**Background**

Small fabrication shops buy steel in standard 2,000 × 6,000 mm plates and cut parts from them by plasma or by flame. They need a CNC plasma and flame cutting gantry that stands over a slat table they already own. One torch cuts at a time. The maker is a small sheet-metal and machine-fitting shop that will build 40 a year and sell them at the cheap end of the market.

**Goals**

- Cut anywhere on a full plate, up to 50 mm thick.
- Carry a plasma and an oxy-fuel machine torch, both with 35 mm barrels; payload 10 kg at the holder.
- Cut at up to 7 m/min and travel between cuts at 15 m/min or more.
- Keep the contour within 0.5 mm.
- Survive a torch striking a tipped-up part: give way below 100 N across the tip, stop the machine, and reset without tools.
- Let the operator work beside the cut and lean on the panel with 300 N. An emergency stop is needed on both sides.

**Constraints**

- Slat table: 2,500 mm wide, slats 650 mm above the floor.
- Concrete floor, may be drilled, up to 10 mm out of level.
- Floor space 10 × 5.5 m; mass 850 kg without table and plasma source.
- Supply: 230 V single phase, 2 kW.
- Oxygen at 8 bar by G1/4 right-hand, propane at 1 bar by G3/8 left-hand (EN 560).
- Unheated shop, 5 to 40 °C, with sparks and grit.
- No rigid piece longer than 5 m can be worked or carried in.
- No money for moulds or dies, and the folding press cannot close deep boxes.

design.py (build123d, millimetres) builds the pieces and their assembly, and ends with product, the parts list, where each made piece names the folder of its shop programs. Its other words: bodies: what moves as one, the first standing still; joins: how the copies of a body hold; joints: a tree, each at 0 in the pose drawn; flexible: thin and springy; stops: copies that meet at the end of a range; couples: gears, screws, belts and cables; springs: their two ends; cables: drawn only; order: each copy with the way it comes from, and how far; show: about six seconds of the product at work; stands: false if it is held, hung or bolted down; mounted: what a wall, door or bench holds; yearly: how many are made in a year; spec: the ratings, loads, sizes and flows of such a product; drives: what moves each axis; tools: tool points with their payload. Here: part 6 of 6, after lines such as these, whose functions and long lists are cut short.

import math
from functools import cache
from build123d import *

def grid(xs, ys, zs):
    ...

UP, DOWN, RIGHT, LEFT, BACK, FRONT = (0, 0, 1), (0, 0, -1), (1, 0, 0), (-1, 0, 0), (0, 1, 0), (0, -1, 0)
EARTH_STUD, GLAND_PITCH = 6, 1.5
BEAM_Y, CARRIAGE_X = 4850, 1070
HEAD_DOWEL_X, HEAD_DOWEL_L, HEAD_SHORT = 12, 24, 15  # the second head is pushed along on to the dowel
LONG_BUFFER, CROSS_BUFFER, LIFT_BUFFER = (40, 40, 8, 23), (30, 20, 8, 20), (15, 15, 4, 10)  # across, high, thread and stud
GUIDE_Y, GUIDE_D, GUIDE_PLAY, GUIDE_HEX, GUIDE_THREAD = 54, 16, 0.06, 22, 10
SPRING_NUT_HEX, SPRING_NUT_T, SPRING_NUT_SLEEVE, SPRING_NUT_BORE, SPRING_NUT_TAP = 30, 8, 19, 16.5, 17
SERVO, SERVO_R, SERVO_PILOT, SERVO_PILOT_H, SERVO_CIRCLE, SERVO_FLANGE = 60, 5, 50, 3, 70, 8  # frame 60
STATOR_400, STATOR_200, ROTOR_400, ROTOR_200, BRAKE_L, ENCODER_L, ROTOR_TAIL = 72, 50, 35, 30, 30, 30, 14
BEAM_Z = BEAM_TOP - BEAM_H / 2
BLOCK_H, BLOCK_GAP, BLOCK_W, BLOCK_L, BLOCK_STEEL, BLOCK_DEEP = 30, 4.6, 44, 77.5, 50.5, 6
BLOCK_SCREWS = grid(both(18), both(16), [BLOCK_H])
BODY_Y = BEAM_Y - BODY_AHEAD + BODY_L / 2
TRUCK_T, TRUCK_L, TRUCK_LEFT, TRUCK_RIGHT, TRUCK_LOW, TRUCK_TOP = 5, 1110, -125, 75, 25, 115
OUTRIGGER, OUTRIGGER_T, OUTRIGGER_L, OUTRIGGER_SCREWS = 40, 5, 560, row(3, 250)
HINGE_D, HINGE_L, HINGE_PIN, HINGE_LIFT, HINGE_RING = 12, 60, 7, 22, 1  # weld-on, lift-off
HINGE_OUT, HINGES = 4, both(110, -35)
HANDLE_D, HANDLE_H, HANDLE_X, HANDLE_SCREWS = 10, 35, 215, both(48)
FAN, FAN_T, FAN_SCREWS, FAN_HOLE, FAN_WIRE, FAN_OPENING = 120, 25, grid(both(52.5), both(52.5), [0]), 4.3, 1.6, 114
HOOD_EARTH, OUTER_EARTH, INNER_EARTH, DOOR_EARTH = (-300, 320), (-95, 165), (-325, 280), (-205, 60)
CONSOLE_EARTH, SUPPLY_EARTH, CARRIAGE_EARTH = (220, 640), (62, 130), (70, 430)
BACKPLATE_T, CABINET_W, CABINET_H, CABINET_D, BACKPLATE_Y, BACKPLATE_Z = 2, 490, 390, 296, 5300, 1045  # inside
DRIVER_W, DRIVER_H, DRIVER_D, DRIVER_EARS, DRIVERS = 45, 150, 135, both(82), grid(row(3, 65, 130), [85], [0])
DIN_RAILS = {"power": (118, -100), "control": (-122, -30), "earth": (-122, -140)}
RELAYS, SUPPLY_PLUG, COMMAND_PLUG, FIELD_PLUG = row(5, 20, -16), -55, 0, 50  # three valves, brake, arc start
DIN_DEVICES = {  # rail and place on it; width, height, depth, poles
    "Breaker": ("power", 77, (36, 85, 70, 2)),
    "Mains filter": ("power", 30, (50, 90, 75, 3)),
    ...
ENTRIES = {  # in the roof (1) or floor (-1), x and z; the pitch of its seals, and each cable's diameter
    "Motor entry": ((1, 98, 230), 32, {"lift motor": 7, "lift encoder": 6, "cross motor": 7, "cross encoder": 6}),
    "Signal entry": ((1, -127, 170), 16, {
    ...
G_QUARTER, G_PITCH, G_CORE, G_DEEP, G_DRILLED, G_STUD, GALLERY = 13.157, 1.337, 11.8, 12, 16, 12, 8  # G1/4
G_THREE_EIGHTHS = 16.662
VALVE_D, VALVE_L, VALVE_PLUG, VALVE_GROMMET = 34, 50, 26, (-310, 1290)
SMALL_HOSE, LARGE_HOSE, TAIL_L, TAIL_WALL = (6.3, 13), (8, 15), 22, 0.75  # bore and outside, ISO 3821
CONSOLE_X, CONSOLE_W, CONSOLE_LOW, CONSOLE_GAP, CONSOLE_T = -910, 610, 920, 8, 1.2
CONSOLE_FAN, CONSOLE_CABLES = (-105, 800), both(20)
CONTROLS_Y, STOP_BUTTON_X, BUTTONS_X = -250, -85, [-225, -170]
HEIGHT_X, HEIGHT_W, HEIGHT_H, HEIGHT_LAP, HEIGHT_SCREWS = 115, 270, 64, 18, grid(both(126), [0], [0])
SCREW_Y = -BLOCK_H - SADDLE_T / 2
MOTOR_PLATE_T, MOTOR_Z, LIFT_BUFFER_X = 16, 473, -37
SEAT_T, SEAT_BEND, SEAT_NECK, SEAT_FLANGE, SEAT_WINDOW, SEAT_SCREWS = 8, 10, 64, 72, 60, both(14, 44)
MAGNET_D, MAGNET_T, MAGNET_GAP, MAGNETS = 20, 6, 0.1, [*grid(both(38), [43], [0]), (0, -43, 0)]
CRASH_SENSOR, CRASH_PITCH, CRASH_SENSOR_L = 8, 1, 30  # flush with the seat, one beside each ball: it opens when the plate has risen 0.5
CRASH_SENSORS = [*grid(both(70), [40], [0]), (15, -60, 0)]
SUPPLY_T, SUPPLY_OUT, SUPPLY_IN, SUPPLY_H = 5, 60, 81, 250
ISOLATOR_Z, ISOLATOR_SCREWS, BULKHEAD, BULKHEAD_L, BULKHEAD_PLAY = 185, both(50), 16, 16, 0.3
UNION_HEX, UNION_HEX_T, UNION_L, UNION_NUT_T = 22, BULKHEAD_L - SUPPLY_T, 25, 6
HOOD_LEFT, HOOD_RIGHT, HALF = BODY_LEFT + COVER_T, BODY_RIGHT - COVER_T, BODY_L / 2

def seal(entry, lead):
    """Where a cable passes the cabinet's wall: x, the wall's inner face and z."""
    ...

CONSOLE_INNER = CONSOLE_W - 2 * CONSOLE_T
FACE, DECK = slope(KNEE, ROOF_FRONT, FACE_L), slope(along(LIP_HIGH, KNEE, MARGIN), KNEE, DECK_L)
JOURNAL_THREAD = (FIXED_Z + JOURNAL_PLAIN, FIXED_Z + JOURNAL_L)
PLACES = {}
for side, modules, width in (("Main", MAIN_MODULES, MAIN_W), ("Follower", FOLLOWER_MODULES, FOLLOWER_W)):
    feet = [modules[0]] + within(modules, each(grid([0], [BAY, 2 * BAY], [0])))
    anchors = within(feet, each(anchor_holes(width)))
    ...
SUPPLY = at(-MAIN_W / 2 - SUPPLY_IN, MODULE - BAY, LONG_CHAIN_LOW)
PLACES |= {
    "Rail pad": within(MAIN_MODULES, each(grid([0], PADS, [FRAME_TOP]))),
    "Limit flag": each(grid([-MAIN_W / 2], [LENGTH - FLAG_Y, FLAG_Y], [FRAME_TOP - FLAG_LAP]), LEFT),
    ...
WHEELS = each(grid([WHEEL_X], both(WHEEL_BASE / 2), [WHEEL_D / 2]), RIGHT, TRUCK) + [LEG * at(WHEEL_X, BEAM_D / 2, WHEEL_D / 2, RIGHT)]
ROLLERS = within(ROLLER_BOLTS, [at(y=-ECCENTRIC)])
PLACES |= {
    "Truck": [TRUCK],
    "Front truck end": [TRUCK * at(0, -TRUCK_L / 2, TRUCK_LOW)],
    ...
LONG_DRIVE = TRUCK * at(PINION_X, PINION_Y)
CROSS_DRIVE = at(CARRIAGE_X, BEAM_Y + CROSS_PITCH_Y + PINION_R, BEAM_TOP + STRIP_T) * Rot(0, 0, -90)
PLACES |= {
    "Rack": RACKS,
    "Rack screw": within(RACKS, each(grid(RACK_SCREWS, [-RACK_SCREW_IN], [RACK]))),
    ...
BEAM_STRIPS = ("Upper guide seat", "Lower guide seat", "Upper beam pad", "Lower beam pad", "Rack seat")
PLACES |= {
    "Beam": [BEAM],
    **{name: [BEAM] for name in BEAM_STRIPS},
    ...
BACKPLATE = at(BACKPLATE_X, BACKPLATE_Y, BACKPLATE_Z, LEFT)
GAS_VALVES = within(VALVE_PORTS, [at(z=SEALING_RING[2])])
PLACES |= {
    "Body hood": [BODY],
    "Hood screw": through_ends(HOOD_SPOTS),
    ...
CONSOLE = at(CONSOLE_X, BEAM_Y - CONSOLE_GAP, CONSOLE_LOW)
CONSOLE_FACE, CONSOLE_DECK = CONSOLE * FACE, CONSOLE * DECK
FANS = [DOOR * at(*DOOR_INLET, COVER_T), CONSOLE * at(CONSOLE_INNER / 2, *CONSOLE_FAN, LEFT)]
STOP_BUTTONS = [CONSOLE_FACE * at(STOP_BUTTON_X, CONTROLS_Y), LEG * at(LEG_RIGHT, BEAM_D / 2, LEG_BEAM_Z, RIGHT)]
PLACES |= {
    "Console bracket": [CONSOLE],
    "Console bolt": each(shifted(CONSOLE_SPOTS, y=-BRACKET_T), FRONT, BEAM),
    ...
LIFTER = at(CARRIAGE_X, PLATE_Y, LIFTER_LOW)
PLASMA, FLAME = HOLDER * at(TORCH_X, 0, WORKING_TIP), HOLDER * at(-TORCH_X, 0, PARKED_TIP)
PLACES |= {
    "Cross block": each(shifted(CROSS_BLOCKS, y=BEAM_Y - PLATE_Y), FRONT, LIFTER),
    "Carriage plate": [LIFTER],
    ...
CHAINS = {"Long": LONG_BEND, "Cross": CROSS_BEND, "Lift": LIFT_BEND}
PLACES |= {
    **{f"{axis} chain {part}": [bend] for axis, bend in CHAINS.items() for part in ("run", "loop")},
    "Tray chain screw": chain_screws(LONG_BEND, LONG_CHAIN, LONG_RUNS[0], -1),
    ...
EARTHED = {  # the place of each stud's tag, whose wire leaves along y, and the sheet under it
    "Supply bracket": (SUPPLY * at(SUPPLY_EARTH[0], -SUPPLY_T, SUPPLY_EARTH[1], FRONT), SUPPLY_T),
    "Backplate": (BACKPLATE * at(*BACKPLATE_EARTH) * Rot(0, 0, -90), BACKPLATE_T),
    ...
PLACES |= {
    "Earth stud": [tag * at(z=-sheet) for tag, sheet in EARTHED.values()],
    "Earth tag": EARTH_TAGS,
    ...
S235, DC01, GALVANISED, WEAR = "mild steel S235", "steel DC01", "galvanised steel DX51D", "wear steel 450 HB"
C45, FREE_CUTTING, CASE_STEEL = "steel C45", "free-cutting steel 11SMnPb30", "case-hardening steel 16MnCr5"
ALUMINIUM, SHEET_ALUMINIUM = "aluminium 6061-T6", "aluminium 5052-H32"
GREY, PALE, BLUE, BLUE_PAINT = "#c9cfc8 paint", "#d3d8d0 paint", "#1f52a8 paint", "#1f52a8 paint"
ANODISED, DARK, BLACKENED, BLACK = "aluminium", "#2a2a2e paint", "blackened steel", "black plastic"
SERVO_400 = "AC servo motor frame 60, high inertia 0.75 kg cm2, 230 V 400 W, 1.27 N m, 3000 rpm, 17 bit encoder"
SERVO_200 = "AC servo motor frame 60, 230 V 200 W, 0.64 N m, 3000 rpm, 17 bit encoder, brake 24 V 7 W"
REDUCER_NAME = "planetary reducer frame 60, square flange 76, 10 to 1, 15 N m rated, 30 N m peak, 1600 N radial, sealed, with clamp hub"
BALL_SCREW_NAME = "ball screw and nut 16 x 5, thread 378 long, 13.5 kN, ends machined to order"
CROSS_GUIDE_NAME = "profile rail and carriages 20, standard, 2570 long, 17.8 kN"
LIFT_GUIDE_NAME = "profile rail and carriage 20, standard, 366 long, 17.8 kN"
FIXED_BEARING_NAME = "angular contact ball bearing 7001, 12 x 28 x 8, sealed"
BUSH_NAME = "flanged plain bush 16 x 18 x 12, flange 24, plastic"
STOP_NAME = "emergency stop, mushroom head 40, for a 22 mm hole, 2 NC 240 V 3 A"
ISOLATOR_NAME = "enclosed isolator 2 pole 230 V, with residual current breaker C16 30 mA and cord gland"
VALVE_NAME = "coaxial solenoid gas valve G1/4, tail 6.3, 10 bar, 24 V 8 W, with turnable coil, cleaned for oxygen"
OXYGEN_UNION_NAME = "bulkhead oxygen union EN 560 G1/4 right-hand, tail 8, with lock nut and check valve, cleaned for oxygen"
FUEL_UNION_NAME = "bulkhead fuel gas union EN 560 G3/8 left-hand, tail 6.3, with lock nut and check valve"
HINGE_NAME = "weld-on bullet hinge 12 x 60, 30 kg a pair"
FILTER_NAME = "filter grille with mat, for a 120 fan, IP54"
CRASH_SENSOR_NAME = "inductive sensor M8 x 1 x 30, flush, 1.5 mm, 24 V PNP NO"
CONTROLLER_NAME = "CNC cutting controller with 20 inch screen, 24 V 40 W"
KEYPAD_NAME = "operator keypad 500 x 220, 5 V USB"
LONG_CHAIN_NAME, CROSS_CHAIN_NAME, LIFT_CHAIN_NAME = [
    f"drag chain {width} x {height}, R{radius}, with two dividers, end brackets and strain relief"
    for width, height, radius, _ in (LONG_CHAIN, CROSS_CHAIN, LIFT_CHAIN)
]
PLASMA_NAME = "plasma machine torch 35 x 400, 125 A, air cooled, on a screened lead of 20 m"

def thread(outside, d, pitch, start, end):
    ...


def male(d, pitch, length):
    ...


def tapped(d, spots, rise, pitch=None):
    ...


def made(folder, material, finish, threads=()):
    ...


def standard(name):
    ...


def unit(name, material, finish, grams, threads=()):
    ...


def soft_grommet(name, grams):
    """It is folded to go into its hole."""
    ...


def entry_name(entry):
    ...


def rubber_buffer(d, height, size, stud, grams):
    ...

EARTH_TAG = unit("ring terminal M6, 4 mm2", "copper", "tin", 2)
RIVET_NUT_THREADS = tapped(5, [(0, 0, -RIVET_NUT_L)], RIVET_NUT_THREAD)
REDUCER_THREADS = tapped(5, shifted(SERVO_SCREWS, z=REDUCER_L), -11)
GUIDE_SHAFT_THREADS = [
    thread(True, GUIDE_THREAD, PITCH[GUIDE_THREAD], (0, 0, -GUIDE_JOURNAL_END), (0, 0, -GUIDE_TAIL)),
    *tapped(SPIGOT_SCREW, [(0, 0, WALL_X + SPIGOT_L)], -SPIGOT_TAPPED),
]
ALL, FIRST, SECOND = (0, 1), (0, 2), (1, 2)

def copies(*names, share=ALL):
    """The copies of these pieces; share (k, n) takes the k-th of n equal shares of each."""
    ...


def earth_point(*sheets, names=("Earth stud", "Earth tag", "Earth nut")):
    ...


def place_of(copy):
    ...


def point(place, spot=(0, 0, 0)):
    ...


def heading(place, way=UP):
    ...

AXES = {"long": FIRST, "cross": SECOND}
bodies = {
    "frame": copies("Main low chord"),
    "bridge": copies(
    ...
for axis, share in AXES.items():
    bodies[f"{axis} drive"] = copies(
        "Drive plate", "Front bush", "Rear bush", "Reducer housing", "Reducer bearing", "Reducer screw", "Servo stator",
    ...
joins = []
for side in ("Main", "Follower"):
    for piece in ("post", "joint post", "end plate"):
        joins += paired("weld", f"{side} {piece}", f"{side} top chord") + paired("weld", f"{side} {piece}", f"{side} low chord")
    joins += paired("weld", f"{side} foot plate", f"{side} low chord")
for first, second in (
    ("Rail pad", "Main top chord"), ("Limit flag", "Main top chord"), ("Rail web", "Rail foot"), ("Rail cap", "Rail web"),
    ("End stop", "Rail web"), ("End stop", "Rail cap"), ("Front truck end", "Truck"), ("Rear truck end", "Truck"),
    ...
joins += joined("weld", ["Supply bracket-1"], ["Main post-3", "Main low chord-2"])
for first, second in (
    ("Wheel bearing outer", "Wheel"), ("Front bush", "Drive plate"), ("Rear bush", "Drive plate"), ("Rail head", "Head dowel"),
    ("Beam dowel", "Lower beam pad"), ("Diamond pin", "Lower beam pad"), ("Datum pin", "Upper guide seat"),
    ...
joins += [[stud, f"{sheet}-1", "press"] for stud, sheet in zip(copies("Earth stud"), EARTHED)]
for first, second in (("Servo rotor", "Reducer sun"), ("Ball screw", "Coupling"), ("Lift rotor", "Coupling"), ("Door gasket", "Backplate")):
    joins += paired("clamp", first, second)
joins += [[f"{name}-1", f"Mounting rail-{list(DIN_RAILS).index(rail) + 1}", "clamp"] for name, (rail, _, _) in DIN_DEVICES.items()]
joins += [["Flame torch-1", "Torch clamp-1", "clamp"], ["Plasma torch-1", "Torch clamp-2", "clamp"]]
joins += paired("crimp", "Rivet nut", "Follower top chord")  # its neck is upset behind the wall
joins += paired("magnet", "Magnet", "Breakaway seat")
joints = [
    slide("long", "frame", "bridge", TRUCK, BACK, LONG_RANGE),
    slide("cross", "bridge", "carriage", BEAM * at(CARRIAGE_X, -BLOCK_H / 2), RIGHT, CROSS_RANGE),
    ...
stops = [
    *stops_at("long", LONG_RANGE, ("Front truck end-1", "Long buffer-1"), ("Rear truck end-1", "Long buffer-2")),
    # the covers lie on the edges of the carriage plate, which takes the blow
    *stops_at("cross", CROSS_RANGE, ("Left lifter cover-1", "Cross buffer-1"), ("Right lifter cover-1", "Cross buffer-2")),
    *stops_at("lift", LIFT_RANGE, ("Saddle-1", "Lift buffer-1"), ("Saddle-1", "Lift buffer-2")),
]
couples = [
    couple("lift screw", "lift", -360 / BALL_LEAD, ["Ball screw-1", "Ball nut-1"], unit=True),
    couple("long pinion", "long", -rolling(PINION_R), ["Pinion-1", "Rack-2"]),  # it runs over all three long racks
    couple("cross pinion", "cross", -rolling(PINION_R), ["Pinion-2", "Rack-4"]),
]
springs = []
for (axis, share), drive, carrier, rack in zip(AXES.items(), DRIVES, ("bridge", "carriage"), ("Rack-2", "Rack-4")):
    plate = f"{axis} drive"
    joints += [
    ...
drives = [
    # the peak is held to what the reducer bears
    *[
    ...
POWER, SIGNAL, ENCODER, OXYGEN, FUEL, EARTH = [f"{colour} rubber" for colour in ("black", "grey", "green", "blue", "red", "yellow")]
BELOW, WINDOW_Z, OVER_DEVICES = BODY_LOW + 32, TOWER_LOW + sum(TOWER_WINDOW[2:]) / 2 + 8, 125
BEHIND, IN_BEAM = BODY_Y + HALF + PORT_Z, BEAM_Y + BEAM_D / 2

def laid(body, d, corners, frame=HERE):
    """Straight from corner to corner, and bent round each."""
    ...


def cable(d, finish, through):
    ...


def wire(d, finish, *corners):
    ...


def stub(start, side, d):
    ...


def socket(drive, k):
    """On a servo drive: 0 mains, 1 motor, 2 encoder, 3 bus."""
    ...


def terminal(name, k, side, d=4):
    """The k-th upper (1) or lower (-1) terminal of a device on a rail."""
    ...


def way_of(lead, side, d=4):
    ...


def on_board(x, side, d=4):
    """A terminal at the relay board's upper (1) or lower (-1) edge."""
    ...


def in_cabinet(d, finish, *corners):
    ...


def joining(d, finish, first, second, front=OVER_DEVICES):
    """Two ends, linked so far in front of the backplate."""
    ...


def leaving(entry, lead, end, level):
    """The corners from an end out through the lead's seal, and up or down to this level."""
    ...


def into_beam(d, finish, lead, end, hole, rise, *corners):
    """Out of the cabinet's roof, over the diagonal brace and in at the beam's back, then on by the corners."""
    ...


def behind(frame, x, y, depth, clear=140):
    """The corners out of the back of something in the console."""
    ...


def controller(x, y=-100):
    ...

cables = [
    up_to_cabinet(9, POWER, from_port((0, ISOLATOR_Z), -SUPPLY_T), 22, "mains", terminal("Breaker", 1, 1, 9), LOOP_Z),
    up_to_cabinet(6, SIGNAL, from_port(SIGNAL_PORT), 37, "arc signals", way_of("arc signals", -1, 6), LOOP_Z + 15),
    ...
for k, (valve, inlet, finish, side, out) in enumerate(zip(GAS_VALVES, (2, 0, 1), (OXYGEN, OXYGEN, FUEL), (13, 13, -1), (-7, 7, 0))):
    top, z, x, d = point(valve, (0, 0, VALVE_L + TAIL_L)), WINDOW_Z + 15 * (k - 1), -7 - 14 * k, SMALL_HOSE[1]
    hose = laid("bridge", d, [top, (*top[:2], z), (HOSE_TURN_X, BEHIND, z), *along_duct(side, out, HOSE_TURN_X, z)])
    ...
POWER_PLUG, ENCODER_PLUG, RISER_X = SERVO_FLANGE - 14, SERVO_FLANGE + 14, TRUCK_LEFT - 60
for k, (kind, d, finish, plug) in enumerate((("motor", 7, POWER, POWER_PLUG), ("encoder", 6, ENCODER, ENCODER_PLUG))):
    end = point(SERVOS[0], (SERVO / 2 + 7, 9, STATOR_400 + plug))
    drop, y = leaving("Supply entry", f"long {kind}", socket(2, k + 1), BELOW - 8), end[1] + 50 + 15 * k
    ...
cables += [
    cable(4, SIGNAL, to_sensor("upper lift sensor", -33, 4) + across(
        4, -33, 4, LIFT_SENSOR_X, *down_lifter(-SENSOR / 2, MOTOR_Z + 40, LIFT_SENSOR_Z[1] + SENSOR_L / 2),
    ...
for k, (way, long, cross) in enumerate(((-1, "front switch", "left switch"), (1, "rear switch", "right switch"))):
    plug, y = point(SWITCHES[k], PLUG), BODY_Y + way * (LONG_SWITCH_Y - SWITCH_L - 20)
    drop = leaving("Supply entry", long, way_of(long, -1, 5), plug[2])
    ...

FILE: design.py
# the console: the command cable, 24 V with the stop loop, the drives' bus, and what hangs on the controller
for lead, d, finish, end, hole, rise in (
    ("command", 12, SIGNAL, way_of("command", 1, 12), 0, 0),
    ("console supply", 8, POWER, way_of("console supply", 1, 8), 1, -4),
    ("drive bus", 6, ENCODER, [*socket(0, 3), (*socket(0, 3)[0][:2], ENTRIES["Signal entry"][0][2])], 1, 4),
):
    x, z = CONSOLE_X + CONSOLE_CABLES[hole], BEAM_Z + rise
    cables.append(into_beam(d, finish, lead, end, hole, rise, (x, IN_BEAM, z), (x, BEAM_Y - 110, z), *controller(CONSOLE_CABLES[hole] + 2 * rise, 0)[::-1]))

CONSOLE_FAN_PLUG = [point(CONSOLE, (CONSOLE_INNER / 2 - FAN_T / 2, CONSOLE_FAN[0], CONSOLE_FAN[1] - drop)) for drop in (FAN / 2, FAN)]
for x, end in (
    (STOP_BUTTON_X, behind(CONSOLE_FACE, STOP_BUTTON_X, CONTROLS_Y, 47)),
    *[(x + 40, behind(CONSOLE_FACE, x, CONTROLS_Y, 38)) for x in BUTTONS_X],
    (HEIGHT_X, behind(CONSOLE_FACE, HEIGHT_X, CONTROLS_Y, 90)),
    (-55, behind(CONSOLE_DECK, -55, 60, 20, 100)),
    (180, CONSOLE_FAN_PLUG),
):
    cables.append(wire(5, SIGNAL, *controller(x), *end[::-1]))

# in the cabinet; the door's two leads cross to it on the side of the hinges
HINGE_SIDE, BEHIND_DOOR, OVER_DRIVES = CABINET_W / 2 - 17, CABINET_D - 46, DRIVER_D + 40
FAN_PLUG, FAN_WAY = point(BACKPLATE.inverse() * FANS[0], (-FAN / 2, 0, FAN_T / 2)), way_of("door fan", 1)
cables += [
    joining(6, POWER, terminal("Breaker", 1, -1, 6), terminal("Mains filter", 1, -1, 6)),
    joining(6, POWER, terminal("Mains filter", 2, 1, 6), terminal("Contactor", 3, 1, 6)),
    joining(6, POWER, terminal("Mains filter", 0, 1, 6), terminal("Power supply", 3, 1, 6), OVER_DEVICES + 8),
    joining(4, POWER, terminal("Power supply", 0, -1), way_of("24 V", -1)),
    joining(4, SIGNAL, way_of("contactor", -1), terminal("Contactor", 0, 1), OVER_DEVICES + 16),
    joining(4, POWER, terminal("Contactor", 0, -1), on_board(SUPPLY_PLUG, -1), OVER_DEVICES + 24),
    joining(6, SIGNAL, way_of("relays", 1, 6), on_board(COMMAND_PLUG, -1, 6), 85),
    joining(4, POWER, way_of("brake", 1), on_board(FIELD_PLUG, -1), 75),
    joining(4, POWER, way_of("brake", -1), socket(0, 1), OVER_DRIVES + 8),
    in_cabinet(4, POWER, *FAN_WAY, *[(x, FAN_WAY[1][1], BEHIND_DOOR) for x in (FAN_WAY[1][0], HINGE_SIDE)], (HINGE_SIDE, *FAN_PLUG[1:]), FAN_PLUG),
    *[joining(6, POWER, terminal("Contactor", drive + 1, -1, 6), socket(drive, 0), OVER_DRIVES) for drive in range(len(DRIVERS))],
    *[joining(6, ENCODER, socket(drive, 3), socket(drive + 1, 3), OVER_DRIVES) for drive in range(len(DRIVERS) - 1)],
]


def tag_end(tag, *lengths):
    """The corners out of an earth tag's barrel."""
    return [point(tag, (0, 22 + length, 2.5)) for length in (0, *lengths)]


def to_stud(k, sheet, *corners):
    return wire(4, EARTH, *leaving("Supply entry", sheet, terminal("Earth bar", k, 1), BELOW), *corners)


# earth wires
TAGS = {sheet: tag for sheet, (tag, _) in EARTHED.items()}
INNER_TAG, PAST_TRUCK = tag_end(TAGS["Inner side"], 20), TRUCK_LEFT - 45
HOOD_TAG, PAST_OUTRIGGER = tag_end(TAGS["Body hood"], 20), BODY_Y + HALF - OUTRIGGER - 7
DOOR_TAG, DOOR_WAY = tag_end(BACKPLATE.inverse() * TAGS["Service door"], 40), terminal("Earth bar", 0, 1)
MAINS_SEAL = stub(seal("Supply entry", "mains"), 1, 4)
SUPPLY_TAG = (SUPPLY_EARTH[0], -SUPPLY_T - 2.5)
LIFT_PLUG = (SERVO / 2 + 14, SCREW_Y + 5, MOTOR_Z + STATOR_200 + POWER_PLUG - 6)
cables += [
    joining(4, EARTH, terminal("Earth bar", 11, -1), MAINS_SEAL, OVER_DEVICES + 30),
    in_cabinet(4, EARTH, *terminal("Earth bar", 0, -1), *tag_end(BACKPLATE.inverse() * TAGS["Backplate"], 25)[::-1]),
    in_cabinet(4, EARTH, *DOOR_WAY, *[(*corner[:2], BEHIND_DOOR) for corner in (DOOR_WAY[1], DOOR_TAG[1])], *DOOR_TAG[::-1]),
    *[
        to_stud(k, sheet, (*tag_end(TAGS[sheet])[0][:2], BELOW), *tag_end(TAGS[sheet]))
        for k, sheet in ((4, "Outer side"), (6, "Truck"))
    ],
    to_stud(2, "Body hood", *[(HOOD_EARTH[0], PAST_OUTRIGGER, z) for z in (BELOW, HOOD_TAG[1][2] - 15)], *HOOD_TAG[::-1]),
    to_stud(3, "Body floor", *tag_end(TAGS["Body floor"], 30)[::-1]),
    to_stud(5, "Inner side", *[(PAST_TRUCK, INNER_TAG[1][1], z) for z in (BELOW, INNER_TAG[1][2])], *INNER_TAG[::-1]),
    wire(4, EARTH, *controller(150), *tag_end(TAGS["Console back"], 60)[::-1]),
    cable(4, EARTH, laid("frame", 4, [(36, SUPPLY_TAG[1], ISOLATOR_Z), (*SUPPLY_TAG, ISOLATOR_Z), (*SUPPLY_TAG, SUPPLY_EARTH[1] + 22)], SUPPLY)),
    cable(4, EARTH, laid("carriage", 4, [
        LIFT_PLUG, (CARRIAGE_EARTH[0], *LIFT_PLUG[1:]), (CARRIAGE_EARTH[0], -2.5, CARRIAGE_EARTH[1] + 45), (CARRIAGE_EARTH[0], -2.5, CARRIAGE_EARTH[1] + 22),
    ], LIFTER)),
]

flows = [
    {"of": gas, "bar": bar, "in": point(PLACES[tail][0], (0, 0, TAIL_L + 4)), "out": point(valve, (0, 0, VALVE_L + TAIL_L - 2)), "bore": 4}
    for valve, (gas, bar, tail) in zip(GAS_VALVES, (("oxygen", 8, "Hose tail"), ("oxygen", 8, "Hose tail"), ("propane", 1, "Fuel tail")))
]

# ---- order of assembly


def put(way, travel, *names, share=ALL):
    return [{"put": copies(*names, share=share), "from": list(way), "travel": travel}]


def singly(way, travel, *names, share=ALL):
    return [{"put": [copy], "from": list(way), "travel": travel} for copy in copies(*names, share=share)]


def fasten(*names, share=ALL, travel=None, way=UP):
    """Each copy comes in along its own axis; one step for each piece and direction."""
    steps = {}
    for copy in copies(*names, share=share):
        steps.setdefault((copy.rsplit("-", 1)[0], *heading(place_of(copy), way)), []).append(copy)
    return [{"put": same, "from": list(key[1:]), "travel": travel or 70} for key, same in steps.items()]


def built(name, way, travel, *steps):
    """Built aside, then brought in as one."""
    return [{"group": name, "steps": sum(steps, [])}, {"put": [f"@{name}"], "from": list(way), "travel": travel}]


def earthing(sheet):
    """The stud is pressed in from behind; tag and nut go on from the front."""
    stud, tag, lock = earth_point(sheet)
    return [{"put": [copy], "from": heading(place_of(tag), way), "travel": 20} for copy, way in ((stud, DOWN), (tag, UP), (lock, UP))]


def frame_module(side, share):
    if side == "Main":
        extras = put(UP, 50, "Rail pad", share=share) + put(LEFT, 50, "Limit flag", share=share)
    else:
        extras = fasten("Chord cap", share=share)
    if (side, share) == ("Main", SECOND):
        extras += put(LEFT, 50, "Supply bracket") + earthing("Supply bracket")
    return built(
        f"{side} module {share[0] + 1}", UP, 800,
        put(UP, 50, f"{side} low chord", share=share),
        put(UP, 50, f"{side} post", f"{side} joint post", share=share),
        put(UP, 50, f"{side} top chord", share=share),
        fasten(f"{side} end plate", share=share),
        put(DOWN, 50, f"{side} foot plate", share=share),
        extras,
    )


def rail(share):
    return built(
        f"rail {share[0] + 1}", UP, 200,
        singly(UP, 50, "Rail foot", "Rail web", "Rail cap", share=share),
        put(UP, 200, "End stop", share=share),
    )


def wheel(k):
    share = (k, len(WHEELS))
    bearings = [put(way, 40, "Wheel bearing outer", "Wheel bearing inner", share=(2 * k + side, 6)) for side, way in enumerate((RIGHT, LEFT))]
    return (
        built(f"wheel {k + 1}", DOWN, 150, put(UP, 50, "Wheel", share=share), bearings[0], put(LEFT, 40, "Bearing spacer", share=share), bearings[1])
        + put(DOWN, 100, "Axle sleeve", share=share)
        + put(LEFT, 250, "Axle", share=share)
        + fasten("Axle washer", "Axle nut", share=share, travel=30)
    )


def guide_roller(k):
    share, way = (k, len(ROLLERS)), LEFT if k < 2 else RIGHT
    return (
        built(f"guide roller {k + 1}", way, 150, put(UP, 50, "Eccentric", share=share), put(DOWN, 20, "Roller outer", "Roller inner", share=share))
        + put(way, 150, "Keeper", share=share)
        + fasten("Roller screw", share=share, travel=160)
    )


def guide_shafts(axis, drive):
    return put(heading(drive, LEFT), 30, "Guide shaft", share=AXES[axis]) + fasten("Spigot screw", share=AXES[axis])


def drive_plate(axis, drive):
    share, outward = AXES[axis], heading(drive, LEFT)
    return built(
        f"{axis} drive", outward, 200,
        put(UP, 50, "Drive plate", share=share),
        fasten("Front bush", "Rear bush", share=share),
        put(outward, 60, f"{axis.title()} guard"),
        fasten("Guard screw", share=share),
    )


def geared_motor(axis, drive):
    """Lowered into its plate and into mesh with the axis in place; it is changed the same way."""
    share = AXES[axis]
    reducer = built(
        f"{axis} reducer", UP, 130,
        put(UP, 50, "Reducer housing", "Reducer carrier", "Reducer planet", "Reducer sun", "Reducer bearing", share=share),
        fasten("Key", share=share),
        put(DOWN, 50, "Pinion", share=share),
        fasten("Pinion screw", share=share),
    )
    return (
        reducer
        + fasten("Reducer screw", share=share, travel=110)
        + put(UP, 50, "Servo stator", "Servo rotor", "Servo encoder", share=share)
        + fasten("Servo screw", share=share, travel=130)
        + singly(heading(drive, LEFT), 70, "Mesh spring", "Spring nut", "Spring lock nut", share=share)
    )


def stop_button(share):
    out = heading(STOP_BUTTONS[share[0]])
    back = [-size for size in out]
    return put(out, 30, "Stop button", "Stop head", share=share) + put(back, 20, "Stop nut", share=share) + put(back, 20, "Stop contacts", share=share)


def body_side_steps(name, way, *steps):
    """Raised beside the body until its notch is round the beam, then pushed home."""
    group = {"group": name.lower(), "steps": sum([put(UP, 50, name), *steps, earthing(name)], [])}
    return [group, {"put": [f"@{name.lower()}"], "path": [[way * 20, 0, 0], [0, 0, -620]]}]


def air_way(share):
    """The fan's guard, both filters and their screws."""
    return fasten("Fan guard", "Filter mat", "Filter grille", "Fan screw", "Fan nut", "Filter screw", "Filter nut", share=share)


def hung_door():
    steps = put(UP, 50, "Service door") + put(FRONT, 30, "Hinge socket") + earthing("Service door")
    steps += fasten("Door handle", "Handle screw") + fasten("Fan", share=FIRST) + air_way(FIRST)
    return [{"group": "door", "steps": steps}, {"put": ["@door"], "path": [[0, 0, HINGE_LIFT + 2], [0, HINGE_OUT, 0], [-60, 0, 0]]}]


def filled_rail(k, rail):
    devices = [name for name, (on, _, _) in DIN_DEVICES.items() if on == rail]
    return built(f"{rail} rail", LEFT, 320, put(UP, 50, "Mounting rail", share=(k, len(DIN_RAILS))), singly(FRONT, 250, *devices[::-1]))


FRAME_STEPS = [
    *fasten("Anchor stud", "Levelling nut"),
    *[step for side in ("Main", "Follower") for share in (FIRST, SECOND) for step in frame_module(side, share)],
    *fasten("Anchor nut"),
    *fasten("Joint bolt", "Joint nut"),
    *fasten("Rail shim"),
    *rail(FIRST), *rail(SECOND),
    *fasten("Rail screw", "Splice plate", "Splice bolt", "Splice nut"),
    # the dowel joins the heads in line, and they are set to a taut wire before their bolts are tightened
    *put(UP, 50, "Rail head", share=FIRST),
    *fasten("Head dowel"),
    {"put": copies("Rail head", share=SECOND), "path": [[0, 1 - HEAD_SHORT, 0], [0, 0, 50]]},
    *fasten("Head washer", "Head bolt", travel=30),
    *fasten("Long buffer", "Long buffer nut"),
    *[step for k in range(3) for step in singly(UP, 50, "Rack", share=(k, 4)) + fasten("Rack screw", share=(k, 4))],
    *fasten("Rivet nut"),
    *singly(UP, 50, "Track"),
    *fasten("Track screw", "Panel", "Panel screw"),
    *put(LEFT, 50, "Long tray"),
    *fasten("Tray screw", "Supply gland", "Gas union", "Gas union nut", "Fuel union", "Fuel union nut"),
    *fasten("Signal socket", "Bulkhead nut", "Lead grommet"),
    *put(UP, 50, "Torch plug"),
    *put(FRONT, 50, "Isolator", "Isolator knob"),
    *fasten("Isolator screw"),
]
TRUCK_STEPS = [
    *built(
        "truck", UP, 600,
        put(UP, 50, "Truck"), earthing("Truck"), put(FRONT, 100, "Front truck end"), put(BACK, 100, "Rear truck end"),
        put(UP, 50, "Outrigger"), built("beam bracket", UP, 50, put(UP, 50, "Beam bracket"), fasten("Bracket clinch nut")),
        put(RIGHT, 50, "Bracket cheek"), put(FRONT, 50, "Beam plate"), put(UP, 150, "Diagonal brace"),
        wheel(0), wheel(1),
        built("sprung long drive", DOWN, 260, put(UP, 50, "Drive wall"), guide_shafts("long", LONG_DRIVE), drive_plate("long", LONG_DRIVE)),
        fasten("Drive wall screw"),
    ),
    *[step for k in range(len(ROLLERS)) for step in guide_roller(k)],
    *geared_motor("long", LONG_DRIVE),
]
BEAM_STEPS = [
    *built(
        "beam", FRONT, 100,
        put(UP, 50, "Beam"),
        put(FRONT, 50, *BEAM_STRIPS[:2]), put(BACK, 50, *BEAM_STRIPS[2:4]), put(UP, 50, "Rack seat"),
        fasten("Datum pin", "Beam dowel", "Diamond pin", "Beam grommet"),
        put(FRONT, 50, "Cross guide"),
        singly(UP, 50, "Rack", share=(3, 4)),
        fasten("Rack screw", share=(3, 4)),
        fasten("Cross guide screw"),
        singly(LEFT, 1000, "Cross block")[::-1],
        put(LEFT, 60, "Beam cap"), fasten("Beam cap screw"),
        put(DOWN, 50, "Switch hanger"), fasten("Hanger screw"),
        fasten("Limit switch", "Limit switch screw", "Limit switch nut", share=SECOND),
        built("leg", RIGHT, 300, put(UP, 50, "Follower leg"), wheel(2), stop_button(SECOND)),
        fasten("Leg bolt"),
        built("leg cover", BACK, 160, put(UP, 50, "Leg cover"), fasten("Leg clinch nut")), fasten("Leg cover screw"),
    ),
    *fasten("Beam bolt", "Wiper", "Wiper plate", "Wiper screw", travel=25),
    *put(FRONT, 50, "Cross stop"),
    *fasten("Cross stop screw", "Cross buffer", "Cross buffer nut", travel=30),
]
LIFTER_STEPS = [
    *put(FRONT, 50, "Carriage plate"),
    *fasten("Cross block screw"),
    *guide_shafts("cross", CROSS_DRIVE),
    *put(FRONT, 50, "Lift guide"),
    *fasten("Lift guide screw", "Lift sensor", "Lift sensor screw"),
    *put(UP, 400, "Lift block"),
    *fasten("Carriage earth tag", "Carriage earth screw"),
    *put(FRONT, 50, "Foot block"),
    *fasten("Lift buffer", share=FIRST, travel=20),
    *built(
        "ball screw", UP, 440,
        put(UP, 50, "Ball screw", "Ball nut"), put(DOWN, 160, "Saddle"), fasten("Ball nut screw"),
        put(DOWN, 20, "Floating bearing outer", "Floating bearing inner"), put(DOWN, 10, "Circlip"),
    ),
    *built("head block", UP, 80, put(UP, 50, "Head block"), fasten("Lift buffer", share=SECOND)),
    *put(UP, 50, "Fixed bearing outer", "Fixed bearing inner", share=FIRST),
    *put(UP, 50, "Fixed bearing outer", "Fixed bearing inner", share=SECOND),
    *fasten("Bearing nut", "Bearing cap", "Bearing cap screw", "Coupling", "Motor plate", "Mount screw"),
    *put(UP, 50, "Lift stator", "Lift rotor", "Lift brake", "Lift encoder"),
    *fasten("Lift servo screw", travel=130),
    *drive_plate("cross", CROSS_DRIVE),
    *geared_motor("cross", CROSS_DRIVE),
    *singly(BACK, 150, "Lead trough", "Chain shelf"),
    *fasten("Duct screw", travel=150),
    *built(
        "slide", FRONT, 50,
        put(UP, 50, "Slide"), put(FRONT, 50, "Breakaway seat"), fasten("Seat screw"),
        fasten("Crash sensor", way=DOWN), fasten("Crash sensor nut"),
        put(FRONT, 50, "Chain arm"), fasten("Chain arm screw"),
    ),
    *fasten("Slide screw"),
    *built(
        "holder", UP, 50,
        put(UP, 50, "Breakaway plate"), fasten("Ball", "Magnet", "Magnet screw"), put(UP, 50, "Torch holder"), fasten("Holder screw"),
        put(UP, 50, "Torch clamp"), fasten("Clamp screw"),  # left loose until the torches are in
    ),
    *put(UP, 300, "Plasma torch", "Flame torch"),
    *put(DOWN, 50, "Plasma cap"),
    *built("carriage hood", UP, 300, put(UP, 50, "Carriage hood"), put(RIGHT, 50, "Hood cheek")),
    *[{"put": copies(f"{side} lifter cover"), "path": [[0, -25, 0], [way * 110, 0, 0]]} for side, way in (("Left", -1), ("Right", 1))],
    *fasten("Lifter cover screw", "Carriage hood screw"),
]
COVER_STEPS = [
    *put(LEFT, 50, "Backplate spacer"),
    *built(
        "cabinet", LEFT, 350,
        put(UP, 50, "Backplate"), put(FRONT, 50, "Cabinet wall", share=FIRST), put(BACK, 50, "Cabinet wall", share=SECOND),
        fasten("Standoff", way=DOWN), earthing("Backplate"),
        [step for k, rail in enumerate(DIN_RAILS) for step in filled_rail(k, rail)],
        fasten("Mounting rail screw", "Servo drive", "Servo drive screw", "Relay board", "Board screw", travel=320),
        fasten(*ENTRIES, "Entry screw", "Door gasket"),
    ),
    *fasten("Backplate screw"),
    *built("hood", UP, 620, put(UP, 50, "Body hood"), fasten("Hood clinch nut", "Hood grommet"), earthing("Body hood")),
    *fasten("Hood screw"),
    *built(
        "floor", DOWN, 200,
        put(UP, 50, "Body floor"), fasten("Floor clinch nut", "Floor grommet", "Switch grommet"),
        earthing("Body floor"), fasten("Limit switch", "Limit switch screw", "Limit switch nut", share=FIRST),
        put(DOWN, 50, "Tow bracket"), fasten("Tow screw"),
    ),
    *fasten("Floor screw"),
    *body_side_steps("Outer side", -1, put(LEFT, 30, "Hinge pin"), put(UP, 30, "Hinge ring"), fasten("Door clinch nut")),
    *body_side_steps("Inner side", 1),
    *fasten("Side screw"),
    *hung_door(),
    *fasten("Door screw"),
    *built("manifold", BACK, 50, put(UP, 50, "Gas manifold"), fasten("Sealing ring", "Gas valve", "Hose tail", "Fuel tail")),
    *fasten("Manifold screw"),
    *put(FRONT, 50, "Console bracket"),
    *fasten("Console bolt"),
    *built(
        "console", FRONT, 420,
        put(UP, 50, "Console back"), earthing("Console back"), put(DOWN, 50, "Console pan"),
        built("left side", LEFT, 50, put(UP, 50, "Console side", share=FIRST), fasten("Console clinch nut", share=FIRST)),
        built("right side", RIGHT, 50, put(UP, 50, "Console side", share=SECOND), fasten("Console clinch nut", share=SECOND)),
        fasten("Console grommet"),
        put(FRONT, 400, "Fan", share=SECOND), air_way(SECOND),
        built(
            "face", heading(FACE), 120,
            put(UP, 50, "Console face"), put(heading(FACE), 100, "Controller", "Screen", "Height control"), fasten("Face screw"),
            stop_button(FIRST), fasten("Start button", "Pause button", "Button nut"),
        ),
        built("deck", heading(DECK), 50, put(UP, 50, "Console deck"), put(heading(DECK), 50, "Keypad", "Key mat"), fasten("Keypad screw")),
        fasten("Console screw"),
    ),
    *fasten("Cheek screw"),
    # the chains are laid in link by link
    *[{"put": copies(f"{axis} chain run", f"{axis} chain loop"), "in_place": "threaded"} for axis in CHAINS],
    *fasten("Tray chain screw", "Tow chain screw", "Tow chain nut", "Duct chain screw", "Cross chain screw", travel=20),
    *fasten("Cross chain nut", "Lift chain screw", "Arm chain screw", travel=20),
]

product = {
    "name": "CNC plasma and flame cutting gantry",
    "yearly": 40,
    "pieces": {
        "Main top chord": made("main_top_chord", S235, GREY),
        "Main low chord": made("main_low_chord", S235, GREY),
        "Main post": made("main_post", S235, GREY),
        "Main joint post": made("main_joint_post", S235, GREY),
        "Main end plate": made("main_end_plate", S235, GREY),
        "Main foot plate": made("main_foot_plate", S235, GREY),
        "Follower top chord": made("follower_top_chord", S235, GREY),
        "Follower low chord": made("follower_low_chord", S235, GREY),
        "Follower post": made("follower_post", S235, GREY),
        "Follower joint post": made("follower_joint_post", S235, GREY),
        "Follower end plate": made("follower_end_plate", S235, GREY),
        "Follower foot plate": made("follower_foot_plate", S235, GREY),
        "Anchor stud": standard("ROD M16x110"),
        "Levelling nut": standard("ISO4032 M16"),
        "Anchor nut": standard("ISO4032 M16"),
        "Joint bolt": standard("ISO4017 M12x25"),
        "Joint nut": standard("ISO4032 M12"),
        "Panel": made("panel", DC01, BLUE),
        "Panel screw": standard("TAPPING 4.2x9.5"),
        "Rail pad": made("rail_pad", S235, GREY),
        "Limit flag": made("limit_flag", S235, GREY),
        "Rail shim": made("rail_shim", GALVANISED, "zinc steel"),
        "Rail foot": made("rail_foot", S235, GREY),
        "Rail web": made("rail_web", S235, GREY),
        "Rail cap": made("rail_cap", S235, GREY),
        "Rail head": made("rail_head", WEAR, "ground steel"),
        "Head dowel": standard("ISO2338 8x24"),
        "Head washer": standard("ISO7089 M8"),
        "Head bolt": standard("ISO4017 M8x20"),
        "End stop": made("end_stop", S235, GREY),
        "Rail screw": standard("ISO4762 M8x16"),
        "Splice plate": made("splice_plate", S235, GREY),
        "Splice bolt": standard("ISO4017 M10x30"),
        "Splice nut": standard("ISO4032 M10"),
        "Long buffer": rubber_buffer(*LONG_BUFFER, 90),
        "Long buffer nut": standard("ISO7040 M8"),
        "Track": made("track", WEAR, "ground steel"),
        "Rivet nut": unit("blind rivet nut M5, countersunk head, sheet 1.5-4, steel", "steel", "zinc steel", 1.8, RIVET_NUT_THREADS),
        "Track screw": standard("ISO10642 M5x20"),
        "Rack": made("rack", C45, "steel"),
        "Rack screw": standard("ISO7380 M6x30"),
        "Long tray": made("long_tray", GALVANISED, "zinc steel"),
        "Tray screw": standard("TAPPING 4.2x9.5"),
        "Supply bracket": made("supply_bracket", S235, GREY),
        "Supply gland": unit("cable gland M16 x 1.5, cable 4.5 to 10 mm, nylon", "PA6", "grey plastic", 8, male(16, GLAND_PITCH, 8)),
        "Gas union": unit(OXYGEN_UNION_NAME, "brass", "brass", 60, male(G_QUARTER, G_PITCH, UNION_L)),
        "Gas union nut": unit(OXYGEN_UNION_NAME, "brass", "brass", 14, tapped(G_QUARTER, [(0, 0, 0)], UNION_NUT_T, G_PITCH)),
        "Fuel union": unit(FUEL_UNION_NAME, "brass", "brass", 70, male(G_THREE_EIGHTHS, G_PITCH, UNION_L)),
        "Fuel union nut": unit(FUEL_UNION_NAME, "brass", "brass", 10, tapped(G_THREE_EIGHTHS, [(0, 0, 0)], UNION_NUT_T, G_PITCH)),
        "Signal socket": unit("circular panel socket M16, 8 pole, 60 V, with sealed back shell", "zinc", "nickel", 35, male(BULKHEAD, 1.5, BULKHEAD_L)),
        "Bulkhead nut": standard("ISO4035 M16x1.5"),
        "Lead grommet": soft_grommet("slit rubber grommet 25 x 19, for a 5 mm wall", 3),
        "Torch plug": unit("central plug of a plasma torch lead, 125 A, with air and start pins", "brass", BLACK, 220),
        "Isolator": unit(ISOLATOR_NAME, "PC", "grey plastic", 380),
        "Isolator knob": unit(ISOLATOR_NAME, "PA6", "red plastic", 20),
        "Isolator screw": standard("ISO4762 M4x10"),
        "Truck": made("truck", S235, BLUE_PAINT),
        "Front truck end": made("front_truck_end", S235, BLUE_PAINT),
        "Rear truck end": made("rear_truck_end", S235, BLUE_PAINT),
        "Beam bracket": made("beam_bracket", S235, BLUE_PAINT),
        "Bracket cheek": made("bracket_cheek", S235, BLUE_PAINT),
        "Beam plate": made("beam_plate", S235, BLUE_PAINT),
        "Diagonal brace": made("diagonal_brace", S235, BLUE_PAINT),
        "Outrigger": made("outrigger", S235, BLUE_PAINT),
        "Wheel": made("wheel", CASE_STEEL, "ground steel"),
        "Wheel bearing outer": standard("BEARING 6204"),
        "Wheel bearing inner": standard("BEARING 6204"),
        "Bearing spacer": made("bearing_spacer", FREE_CUTTING, BLACKENED),
        "Axle": made("axle", C45, BLACKENED),
        "Axle sleeve": made("axle_sleeve", FREE_CUTTING, BLACKENED),
        "Axle washer": standard("ISO7089 M16"),
        "Axle nut": standard("ISO7040 M16"),
        "Eccentric": made("eccentric", FREE_CUTTING, BLACKENED),
        "Roller outer": standard("BEARING 6202"),
        "Roller inner": standard("BEARING 6202"),
        "Keeper": made("keeper", C45, BLACKENED),
        "Roller screw": standard("ISO4762 M8x55"),
        "Wiper": made("wiper", "felt", "grey felt"),
        "Wiper plate": made("wiper_plate", GALVANISED, "zinc steel"),
        "Wiper screw": standard("ISO7380 M4x16"),
        "Drive wall": made("drive_wall", ALUMINIUM, ANODISED),
        "Drive wall screw": standard("ISO4762 M8x20"),
        "Guide shaft": made("guide_shaft", C45, "steel", GUIDE_SHAFT_THREADS),
        "Spigot screw": standard("ISO10642 M8x25"),
        "Drive plate": made("drive_plate", ALUMINIUM, ANODISED),
        "Long guard": made("long_guard", GALVANISED, "zinc steel"),
        "Cross guard": made("cross_guard", GALVANISED, "zinc steel"),
        "Guard screw": standard("ISO7380 M4x8"),
        "Front bush": unit(BUSH_NAME, "acetal", "grey plastic", 1),
        "Rear bush": unit(BUSH_NAME, "acetal", "grey plastic", 1),
        "Mesh spring": made("mesh_spring", "spring steel", "steel"),
        "Spring nut": made("spring_nut", FREE_CUTTING, BLACKENED, tapped(GUIDE_THREAD, [(0, 0, -SPRING_NUT_T)], SPRING_NUT_TAP)),
        "Spring lock nut": standard("ISO4035 M10"),
        "Reducer housing": unit(REDUCER_NAME, "steel", "black paint", 780, REDUCER_THREADS),
        "Reducer carrier": unit(REDUCER_NAME, "steel", "steel", 230),
        "Reducer planet": unit(REDUCER_NAME, "steel", "steel", 28),
        "Reducer sun": unit(REDUCER_NAME, "steel", "steel", 105),
        "Reducer bearing": unit(REDUCER_NAME, "steel", "steel", 70),
        "Reducer screw": standard("ISO4762 M5x20"),
        "Key": unit("parallel key DIN6885 A 5 x 5 x 20, steel C45", "steel", "steel", 3.7),
        "Pinion": made("pinion", C45, BLACKENED),
        "Pinion screw": standard("ISO4026 M5x6"),
        "Servo stator": unit(SERVO_400, "aluminium", "black paint", 850),
        "Servo rotor": unit(SERVO_400, "steel", "steel", 540),
        "Servo encoder": unit(SERVO_400, "PA6", BLACK, 100),
        "Servo screw": standard("ISO4762 M5x16"),
        "Beam": made("beam", S235, GREY),
        "Upper guide seat": made("upper_guide_seat", S235, GREY),
        "Lower guide seat": made("lower_guide_seat", S235, GREY),
        "Upper beam pad": made("upper_beam_pad", S235, GREY),
        "Lower beam pad": made("lower_beam_pad", S235, GREY),
        "Rack seat": made("rack_seat", S235, GREY),
        "Datum pin": standard("ISO2338 5x8"),
        "Beam dowel": standard("ISO2338 8x14"),
        "Diamond pin": unit("diamond locating pin 14 long with collar, shank 8, head 7.85, hardened", "steel", "ground steel", 5),
        "Beam bolt": standard("ISO4762 M6x16"),
        "Beam cap": made("beam_cap", DC01, BLUE),
        "Beam cap screw": standard("ISO7380 M5x10"),
        "Cross guide": unit(CROSS_GUIDE_NAME, "bearing steel", "ground steel", 5680),
        "Cross guide screw": standard("ISO4762 M5x16"),
        "Cross stop": made("cross_stop", S235, "zinc steel"),
        "Cross stop screw": standard("ISO4762 M6x16"),
        "Cross buffer": rubber_buffer(*CROSS_BUFFER, 35),
        "Cross buffer nut": standard("ISO7040 M8"),
        "Switch hanger": made("switch_hanger", GALVANISED, "zinc steel"),
        "Hanger screw": standard("ISO7380 M5x10"),
        "Limit switch": unit("inductive limit switch 40 x 40, 15 mm on all metals, 24 V PNP NC, M12 plug", "PBT", "#e8dcc0 plastic", 170),
        "Limit switch screw": standard("ISO4762 M4x40"),
        "Limit switch nut": standard("ISO10511 M4"),
        "Beam grommet": soft_grommet("rubber grommet 30 x 24, for a 3 mm wall", 5),
        "Lead trough": made("lead_trough", GALVANISED, "zinc steel"),
        "Chain shelf": made("chain_shelf", GALVANISED, "zinc steel"),
        "Duct screw": standard("ISO7380 M5x12"),
        "Follower leg": made("follower_leg", S235, BLUE),
        "Leg bolt": standard("ISO7380 M6x12"),
        "Leg cover": made("leg_cover", DC01, BLUE),
        "Leg clinch nut": standard("CLINCH M4"),
        "Leg cover screw": standard("ISO7380 M4x6"),
        "Body hood": made("body_hood", DC01, BLUE),
        "Hood screw": standard("ISO7380 M5x8"),
        "Body floor": made("body_floor", GALVANISED, "zinc steel"),
        "Floor screw": standard("TAPPING 4.2x9.5"),
        "Floor grommet": soft_grommet("rubber grommet 25 x 19, for 2 mm sheet", 3),
        "Switch grommet": soft_grommet("rubber grommet 12 x 8, for 2 mm sheet", 1),
        "Floor clinch nut": standard("CLINCH M6"),
        "Tow bracket": made("tow_bracket", GALVANISED, "zinc steel"),
        "Tow screw": standard("ISO4762 M6x10"),
        "Outer side": made("outer_side", DC01, BLUE),
        "Inner side": made("inner_side", DC01, BLUE),
        "Side screw": standard("TAPPING 4.2x9.5"),
        "Service door": made("service_door", DC01, BLUE),
        "Door clinch nut": standard("CLINCH M5"),
        "Door screw": standard("ISO7380 M5x8"),
        "Hinge pin": unit(HINGE_NAME, S235, BLUE, 31.8),
        "Hinge ring": unit(HINGE_NAME, "brass", "brass", 0.63),
        "Hinge socket": unit(HINGE_NAME, S235, BLUE, 18.6),
        "Door handle": unit("bow handle 96 x 35, tapped M4", "aluminium", "black paint", 30, tapped(4, grid([0], HANDLE_SCREWS, [0]), 10)),
        "Handle screw": standard("ISO7380 M4x8"),
        "Backplate": made("backplate", DC01, "zinc steel"),
        "Cabinet wall": made("cabinet_wall", DC01, "zinc steel"),
        "Door gasket": unit("edge seal for 2 mm sheet, EPDM on a steel clip carrier, ring 490 x 390", "rubber", "black rubber", 130),
        "Motor entry": unit(entry_name("Motor entry"), "PA6", "grey plastic", 70),
        "Signal entry": unit(entry_name("Signal entry"), "PA6", "grey plastic", 100),
        "Supply entry": unit(entry_name("Supply entry"), "PA6", "grey plastic", 110),
        "Entry screw": standard("TAPPING 4.2x13"),
        "Backplate spacer": unit("steel spacer 12 x 6.6 x 28", "steel", "zinc steel", 15),
        "Bracket clinch nut": standard("CLINCH M6"),
        "Backplate screw": standard("ISO4762 M6x40"),
        "Servo drive": unit("AC servo drive 230 V 400 W, 2.8 A rated, 8.4 A peak, with dynamic brake", "aluminium", "dark grey plastic", 800),
        "Servo drive screw": standard("TAPPING 4.2x13"),
        "Mounting rail": unit("mounting rail EN 60715 35 x 7.5, 230 long", "steel", "zinc steel", 80),
        "Mounting rail screw": standard("TAPPING 4.2x9.5"),
        "Breaker": unit("circuit breaker 2 pole C10, 230 V, with rail clip", "PA6", "white plastic", 230),
        "Mains filter": unit("mains filter 250 V 16 A, with rail clip", "steel", "zinc steel", 450),
        "Contactor": unit("contactor 3 pole 18 A and 1 NO, coil 24 V 5 W, with rail clip", "PA6", "dark grey plastic", 490),
        "Power supply": unit("power supply 230 V to 24 V 5 A, with rail clip", "aluminium", "aluminium", 600),
        "Terminals": unit("three-level terminal blocks 2.5 mm2, 32 way, with 24 V and 0 V bars and rail clip", "PA6", "grey plastic", 520),
        "Earth bar": unit("earth terminal bar 6 mm2, 12 way, with rail clip", "PA6", "green plastic", 110),
        "Standoff": standard("STANDOFF M3x12"),
        "Relay board": made("relay_board", "FR4", "green plastic"),
        "Board screw": standard("ISO4762 M3x8"),
        "Earth stud": standard("STUD M6x16"),
        "Earth tag": EARTH_TAG,
        "Earth nut": standard("ISO7040 M6"),
        "Gas manifold": made("gas_manifold", "brass C360", "brass"),
        "Hood clinch nut": standard("CLINCH M6"),
        "Manifold screw": standard("ISO4762 M6x40"),
        "Gas valve": unit(VALVE_NAME, "brass", "brass", 320, male(G_QUARTER, G_PITCH, G_STUD)),
        "Sealing ring": unit("flat sealing ring DIN 7603 13.5 x 18 x 1.5, copper", "copper", "copper", 1.5),
        "Hood grommet": soft_grommet("rubber grommet 20 x 15, for 1.5 mm sheet", 2),
        "Hose tail": unit("hose tail G1/4 x 8, cleaned for oxygen", "brass", "brass", 25, male(G_QUARTER, G_PITCH, G_STUD)),
        "Fuel tail": unit("hose tail G1/4 x 6.3, for fuel gas", "brass", "brass", 22, male(G_QUARTER, G_PITCH, G_STUD)),
        "Console bracket": made("console_bracket", S235, BLUE),
        "Console bolt": standard("ISO7380 M6x12"),
        "Console side": made("console_side", DC01, PALE),
        "Console back": made("console_back", DC01, PALE),
        "Console pan": made("console_pan", DC01, PALE),
        "Console clinch nut": standard("CLINCH M6"),
        "Cheek screw": standard("ISO7380 M6x10"),
        "Console grommet": soft_grommet("rubber grommet 25 x 19, for 1.2 to 1.8 mm sheet", 3),
        "Console face": made("console_face", DC01, BLUE),
        "Console deck": made("console_deck", DC01, BLUE),
        "Console screw": standard("TAPPING 4.2x9.5"),
        "Controller": unit(CONTROLLER_NAME, "aluminium", "#c5ccd6 paint", 4200),
        "Screen": unit(CONTROLLER_NAME, "glass", "#15171a plastic", 1000),
        "Height control": unit("torch height control 24 V 5 W, for arc volts divided 50 to 1", "aluminium", "#c5ccd6 paint", 700),
        "Face screw": standard("TAPPING 4.2x13"),
        "Keypad": unit(KEYPAD_NAME, "aluminium", "#5f86bd paint", 1300),
        "Key mat": unit(KEYPAD_NAME, "silicone", "#dfe4ea plastic", 300),
        "Keypad screw": standard("TAPPING 4.2x13"),
        "Stop button": unit(STOP_NAME, "PA6", "yellow plastic", 14, male(22, 1.5, 13)),
        "Stop head": unit(STOP_NAME, "PA6", "red plastic", 14),
        "Stop nut": unit(STOP_NAME, "PA6", "grey plastic", 4, tapped(22, [(0, 0, 0)], 6, 1.5)),
        "Stop contacts": unit(STOP_NAME, "PA6", "grey plastic", 28),
        "Start button": unit("push button 22 mm, 1 NO, 24 V, green", "PA6", "green plastic", 30, male(22, 1.5, 16)),
        "Pause button": unit("push button 22 mm, 1 NC, 24 V, white", "PA6", "white plastic", 30, male(22, 1.5, 16)),
        "Button nut": unit("fixing ring M22 x 1.5", "PA6", "grey plastic", 4, tapped(22, [(0, 0, 0)], 6, 1.5)),
        "Fan": unit("axial fan 120 x 120 x 25, 24 V 4 W, 135 m3/h", "PBT", BLACK, 160),
        "Fan guard": unit("wire finger guard 120", "steel", "zinc steel", 35),
        "Fan screw": standard("ISO7380 M4x40"),
        "Fan nut": standard("ISO10511 M4"),
        "Filter grille": unit(FILTER_NAME, "ABS", "dark grey plastic", 50),
        "Filter mat": unit(FILTER_NAME, "felt", "grey felt", 5),
        "Filter screw": standard("ISO7380 M4x10"),
        "Filter nut": standard("ISO10511 M4"),
        "Cross block": unit(CROSS_GUIDE_NAME, "bearing steel", "ground steel", 300, tapped(5, BLOCK_SCREWS, -BLOCK_DEEP)),
        "Carriage plate": made("carriage_plate", ALUMINIUM, ANODISED),
        "Cross block screw": standard("ISO4762 M5x12"),
        "Lift guide": unit(LIFT_GUIDE_NAME, "bearing steel", "ground steel", 810),
        "Lift guide screw": standard("ISO4762 M5x20"),
        "Lift block": unit(LIFT_GUIDE_NAME, "bearing steel", "ground steel", 300, tapped(5, BLOCK_SCREWS, -BLOCK_DEEP)),
        "Foot block": made("foot_block", ALUMINIUM, ANODISED),

        "Head block": made("head_block", ALUMINIUM, ANODISED),
        "Motor plate": made("motor_plate", ALUMINIUM, ANODISED),
        "Mount screw": standard("ISO4762 M6x25"),
        "Lift buffer": rubber_buffer(*LIFT_BUFFER, 5),
        "Ball screw": unit(BALL_SCREW_NAME, "bearing steel", "steel", 620, [thread(True, 12, 1, *grid([0], [0], JOURNAL_THREAD))]),
        "Ball nut": unit(BALL_SCREW_NAME, "bearing steel", "steel", 220),
        "Ball nut screw": standard("ISO7380 M5x20"),
        "Floating bearing outer": standard("BEARING 6000"),
        "Floating bearing inner": standard("BEARING 6000"),
        "Circlip": {**unit("shaft circlip DIN 471 10 x 1", "spring steel", BLACKENED, 0.4), "flexible": True},
        "Fixed bearing outer": unit(FIXED_BEARING_NAME, "bearing steel", "steel", 14),
        "Fixed bearing inner": unit(FIXED_BEARING_NAME, "bearing steel", "steel", 7),
        "Bearing nut": unit("bearing nut M12 x 1, 8 high, with locking screw", "steel", BLACKENED, 10, tapped(12, [(0, 0, 0)], 8, 1)),
        "Bearing cap": made("bearing_cap", GALVANISED, "zinc steel"),
        "Bearing cap screw": standard("ISO4762 M4x12"),
        "Coupling": unit("bellows clamp coupling 30 x 36, bores 10 and 14, 5 N m", "aluminium", "aluminium", 50),
        "Lift stator": unit(SERVO_200, "aluminium", "black paint", 600),
        "Lift rotor": unit(SERVO_200, "steel", "steel", 330),
        "Lift brake": unit(SERVO_200, "steel", "black paint", 420),
        "Lift encoder": unit(SERVO_200, "PA6", BLACK, 100),
        "Lift servo screw": standard("ISO4762 M5x20"),
        "Lift sensor": unit("inductive sensor 18 x 18 x 36, side sensing, 4 mm, 24 V PNP NC", "PBT", "orange plastic", 20),
        "Lift sensor screw": standard("ISO4762 M3x25"),
        "Carriage earth tag": EARTH_TAG,
        "Carriage earth screw": standard("ISO4762 M6x10"),
        "Left lifter cover": made("left_lifter_cover", SHEET_ALUMINIUM, BLUE),
        "Right lifter cover": made("right_lifter_cover", SHEET_ALUMINIUM, BLUE),
        "Lifter cover screw": standard("ISO7380 M4x10"),
        "Carriage hood": made("carriage_hood", SHEET_ALUMINIUM, BLUE),
        "Hood cheek": made("hood_cheek", SHEET_ALUMINIUM, BLUE),
        "Carriage hood screw": standard("ISO7380 M4x12"),
        "Saddle": made("saddle", ALUMINIUM, ANODISED),
        "Slide": made("slide", ALUMINIUM, DARK),
        "Slide screw": standard("ISO4762 M5x60"),
        "Breakaway seat": made("breakaway_seat", S235, BLACKENED, tapped(CRASH_SENSOR, CRASH_SENSORS, -SEAT_T, CRASH_PITCH)),
        "Seat screw": standard("ISO7380 M6x20"),
        "Magnet": unit("pot magnet 20 x 6, tapped M4, 90 N", "steel", "nickel", 13, tapped(4, [(0, 0, 0)], MAGNET_T)),
        "Magnet screw": standard("ISO7380 M4x10"),
        "Crash sensor": unit(CRASH_SENSOR_NAME, "steel", "nickel", 12, male(CRASH_SENSOR, CRASH_PITCH, CRASH_SENSOR_L)),
        "Crash sensor nut": standard("ISO4035 M8x1"),
        "Chain arm": made("chain_arm", S235, BLACKENED),
        "Chain arm screw": standard("ISO7380 M5x16"),
        "Breakaway plate": made("breakaway_plate", S235, BLACKENED),
        "Ball": standard("BALL 10"),
        "Holder screw": standard("ISO10642 M6x20"),
        "Torch holder": made("torch_holder", ALUMINIUM, DARK),
        "Torch clamp": made("torch_clamp", ALUMINIUM, DARK),
        "Clamp screw": standard("ISO4762 M6x35"),
        "Plasma torch": unit(PLASMA_NAME, "phenolic", BLACK, 900),
        "Plasma cap": unit(PLASMA_NAME, "copper", "copper", 150),
        "Flame torch": unit("oxy-fuel machine cutting torch 35 x 400, with flashback arrestors", "brass", "brass", 1600),
        "Long chain run": unit(LONG_CHAIN_NAME, "PA6", BLACK, 7200),
        "Long chain loop": unit(LONG_CHAIN_NAME, "PA6", BLACK, 3700),
        "Cross chain run": unit(CROSS_CHAIN_NAME, "PA6", BLACK, 1330),
        "Cross chain loop": unit(CROSS_CHAIN_NAME, "PA6", BLACK, 1070),
        "Lift chain run": unit(LIFT_CHAIN_NAME, "PA6", BLACK, 80),
        "Lift chain loop": unit(LIFT_CHAIN_NAME, "PA6", BLACK, 780),
        "Tray chain screw": standard("TAPPING 4.2x13"),
        "Tow chain screw": standard("ISO7380 M5x16"),
        "Tow chain nut": standard("ISO7040 M5"),
        "Duct chain screw": standard("TAPPING 4.2x13"),
        "Cross chain screw": standard("ISO7380 M5x16"),
        "Cross chain nut": standard("ISO7040 M5"),
        "Lift chain screw": standard("TAPPING 4.2x13"),
        "Arm chain screw": standard("ISO7380 M5x10"),
        "Chord cap": made("chord_cap", S235, GREY),
    },
    "bodies": bodies,
    "joins": joins,
    "joints": joints,
    "stops": stops,
    "couples": couples,
    "springs": springs,
    "drives": drives,
    "tools": [{"on": "Plasma cap-1", "at": point(PLASMA), "payload_kg": 10}],
    "cables": cables,
    "order": FRAME_STEPS + TRUCK_STEPS + BEAM_STEPS + LIFTER_STEPS + COVER_STEPS,
    "stands": False,  # the frames are too narrow to bear a side load unless they are anchored
    "mounted": copies("Anchor stud"),
    "show": [
        {"move": {"long": -3500, "cross": -300, "lift": 150}, "seconds": 1.6},
        {"move": {"lift": -30}, "seconds": 0.5},
        {"move": {"cross": 1150}, "seconds": 0.9},
        {"move": {"long": -2300}, "seconds": 0.7},
        {"move": {"cross": -300}, "seconds": 0.9},
        {"move": {"long": -3500}, "seconds": 0.7},
        {"move": {"lift": 150}, "seconds": 0.5},
        {"move": {"long": 0, "cross": 0, "lift": 0}, "seconds": 1.2},
    ],
    "spec": {"grams": 850000, "volts": 230, "watts": 2000, "flows": flows, "mates": [["Gas union-1", "G1/4"], ["Fuel union-1", "G3/8"]]},
}
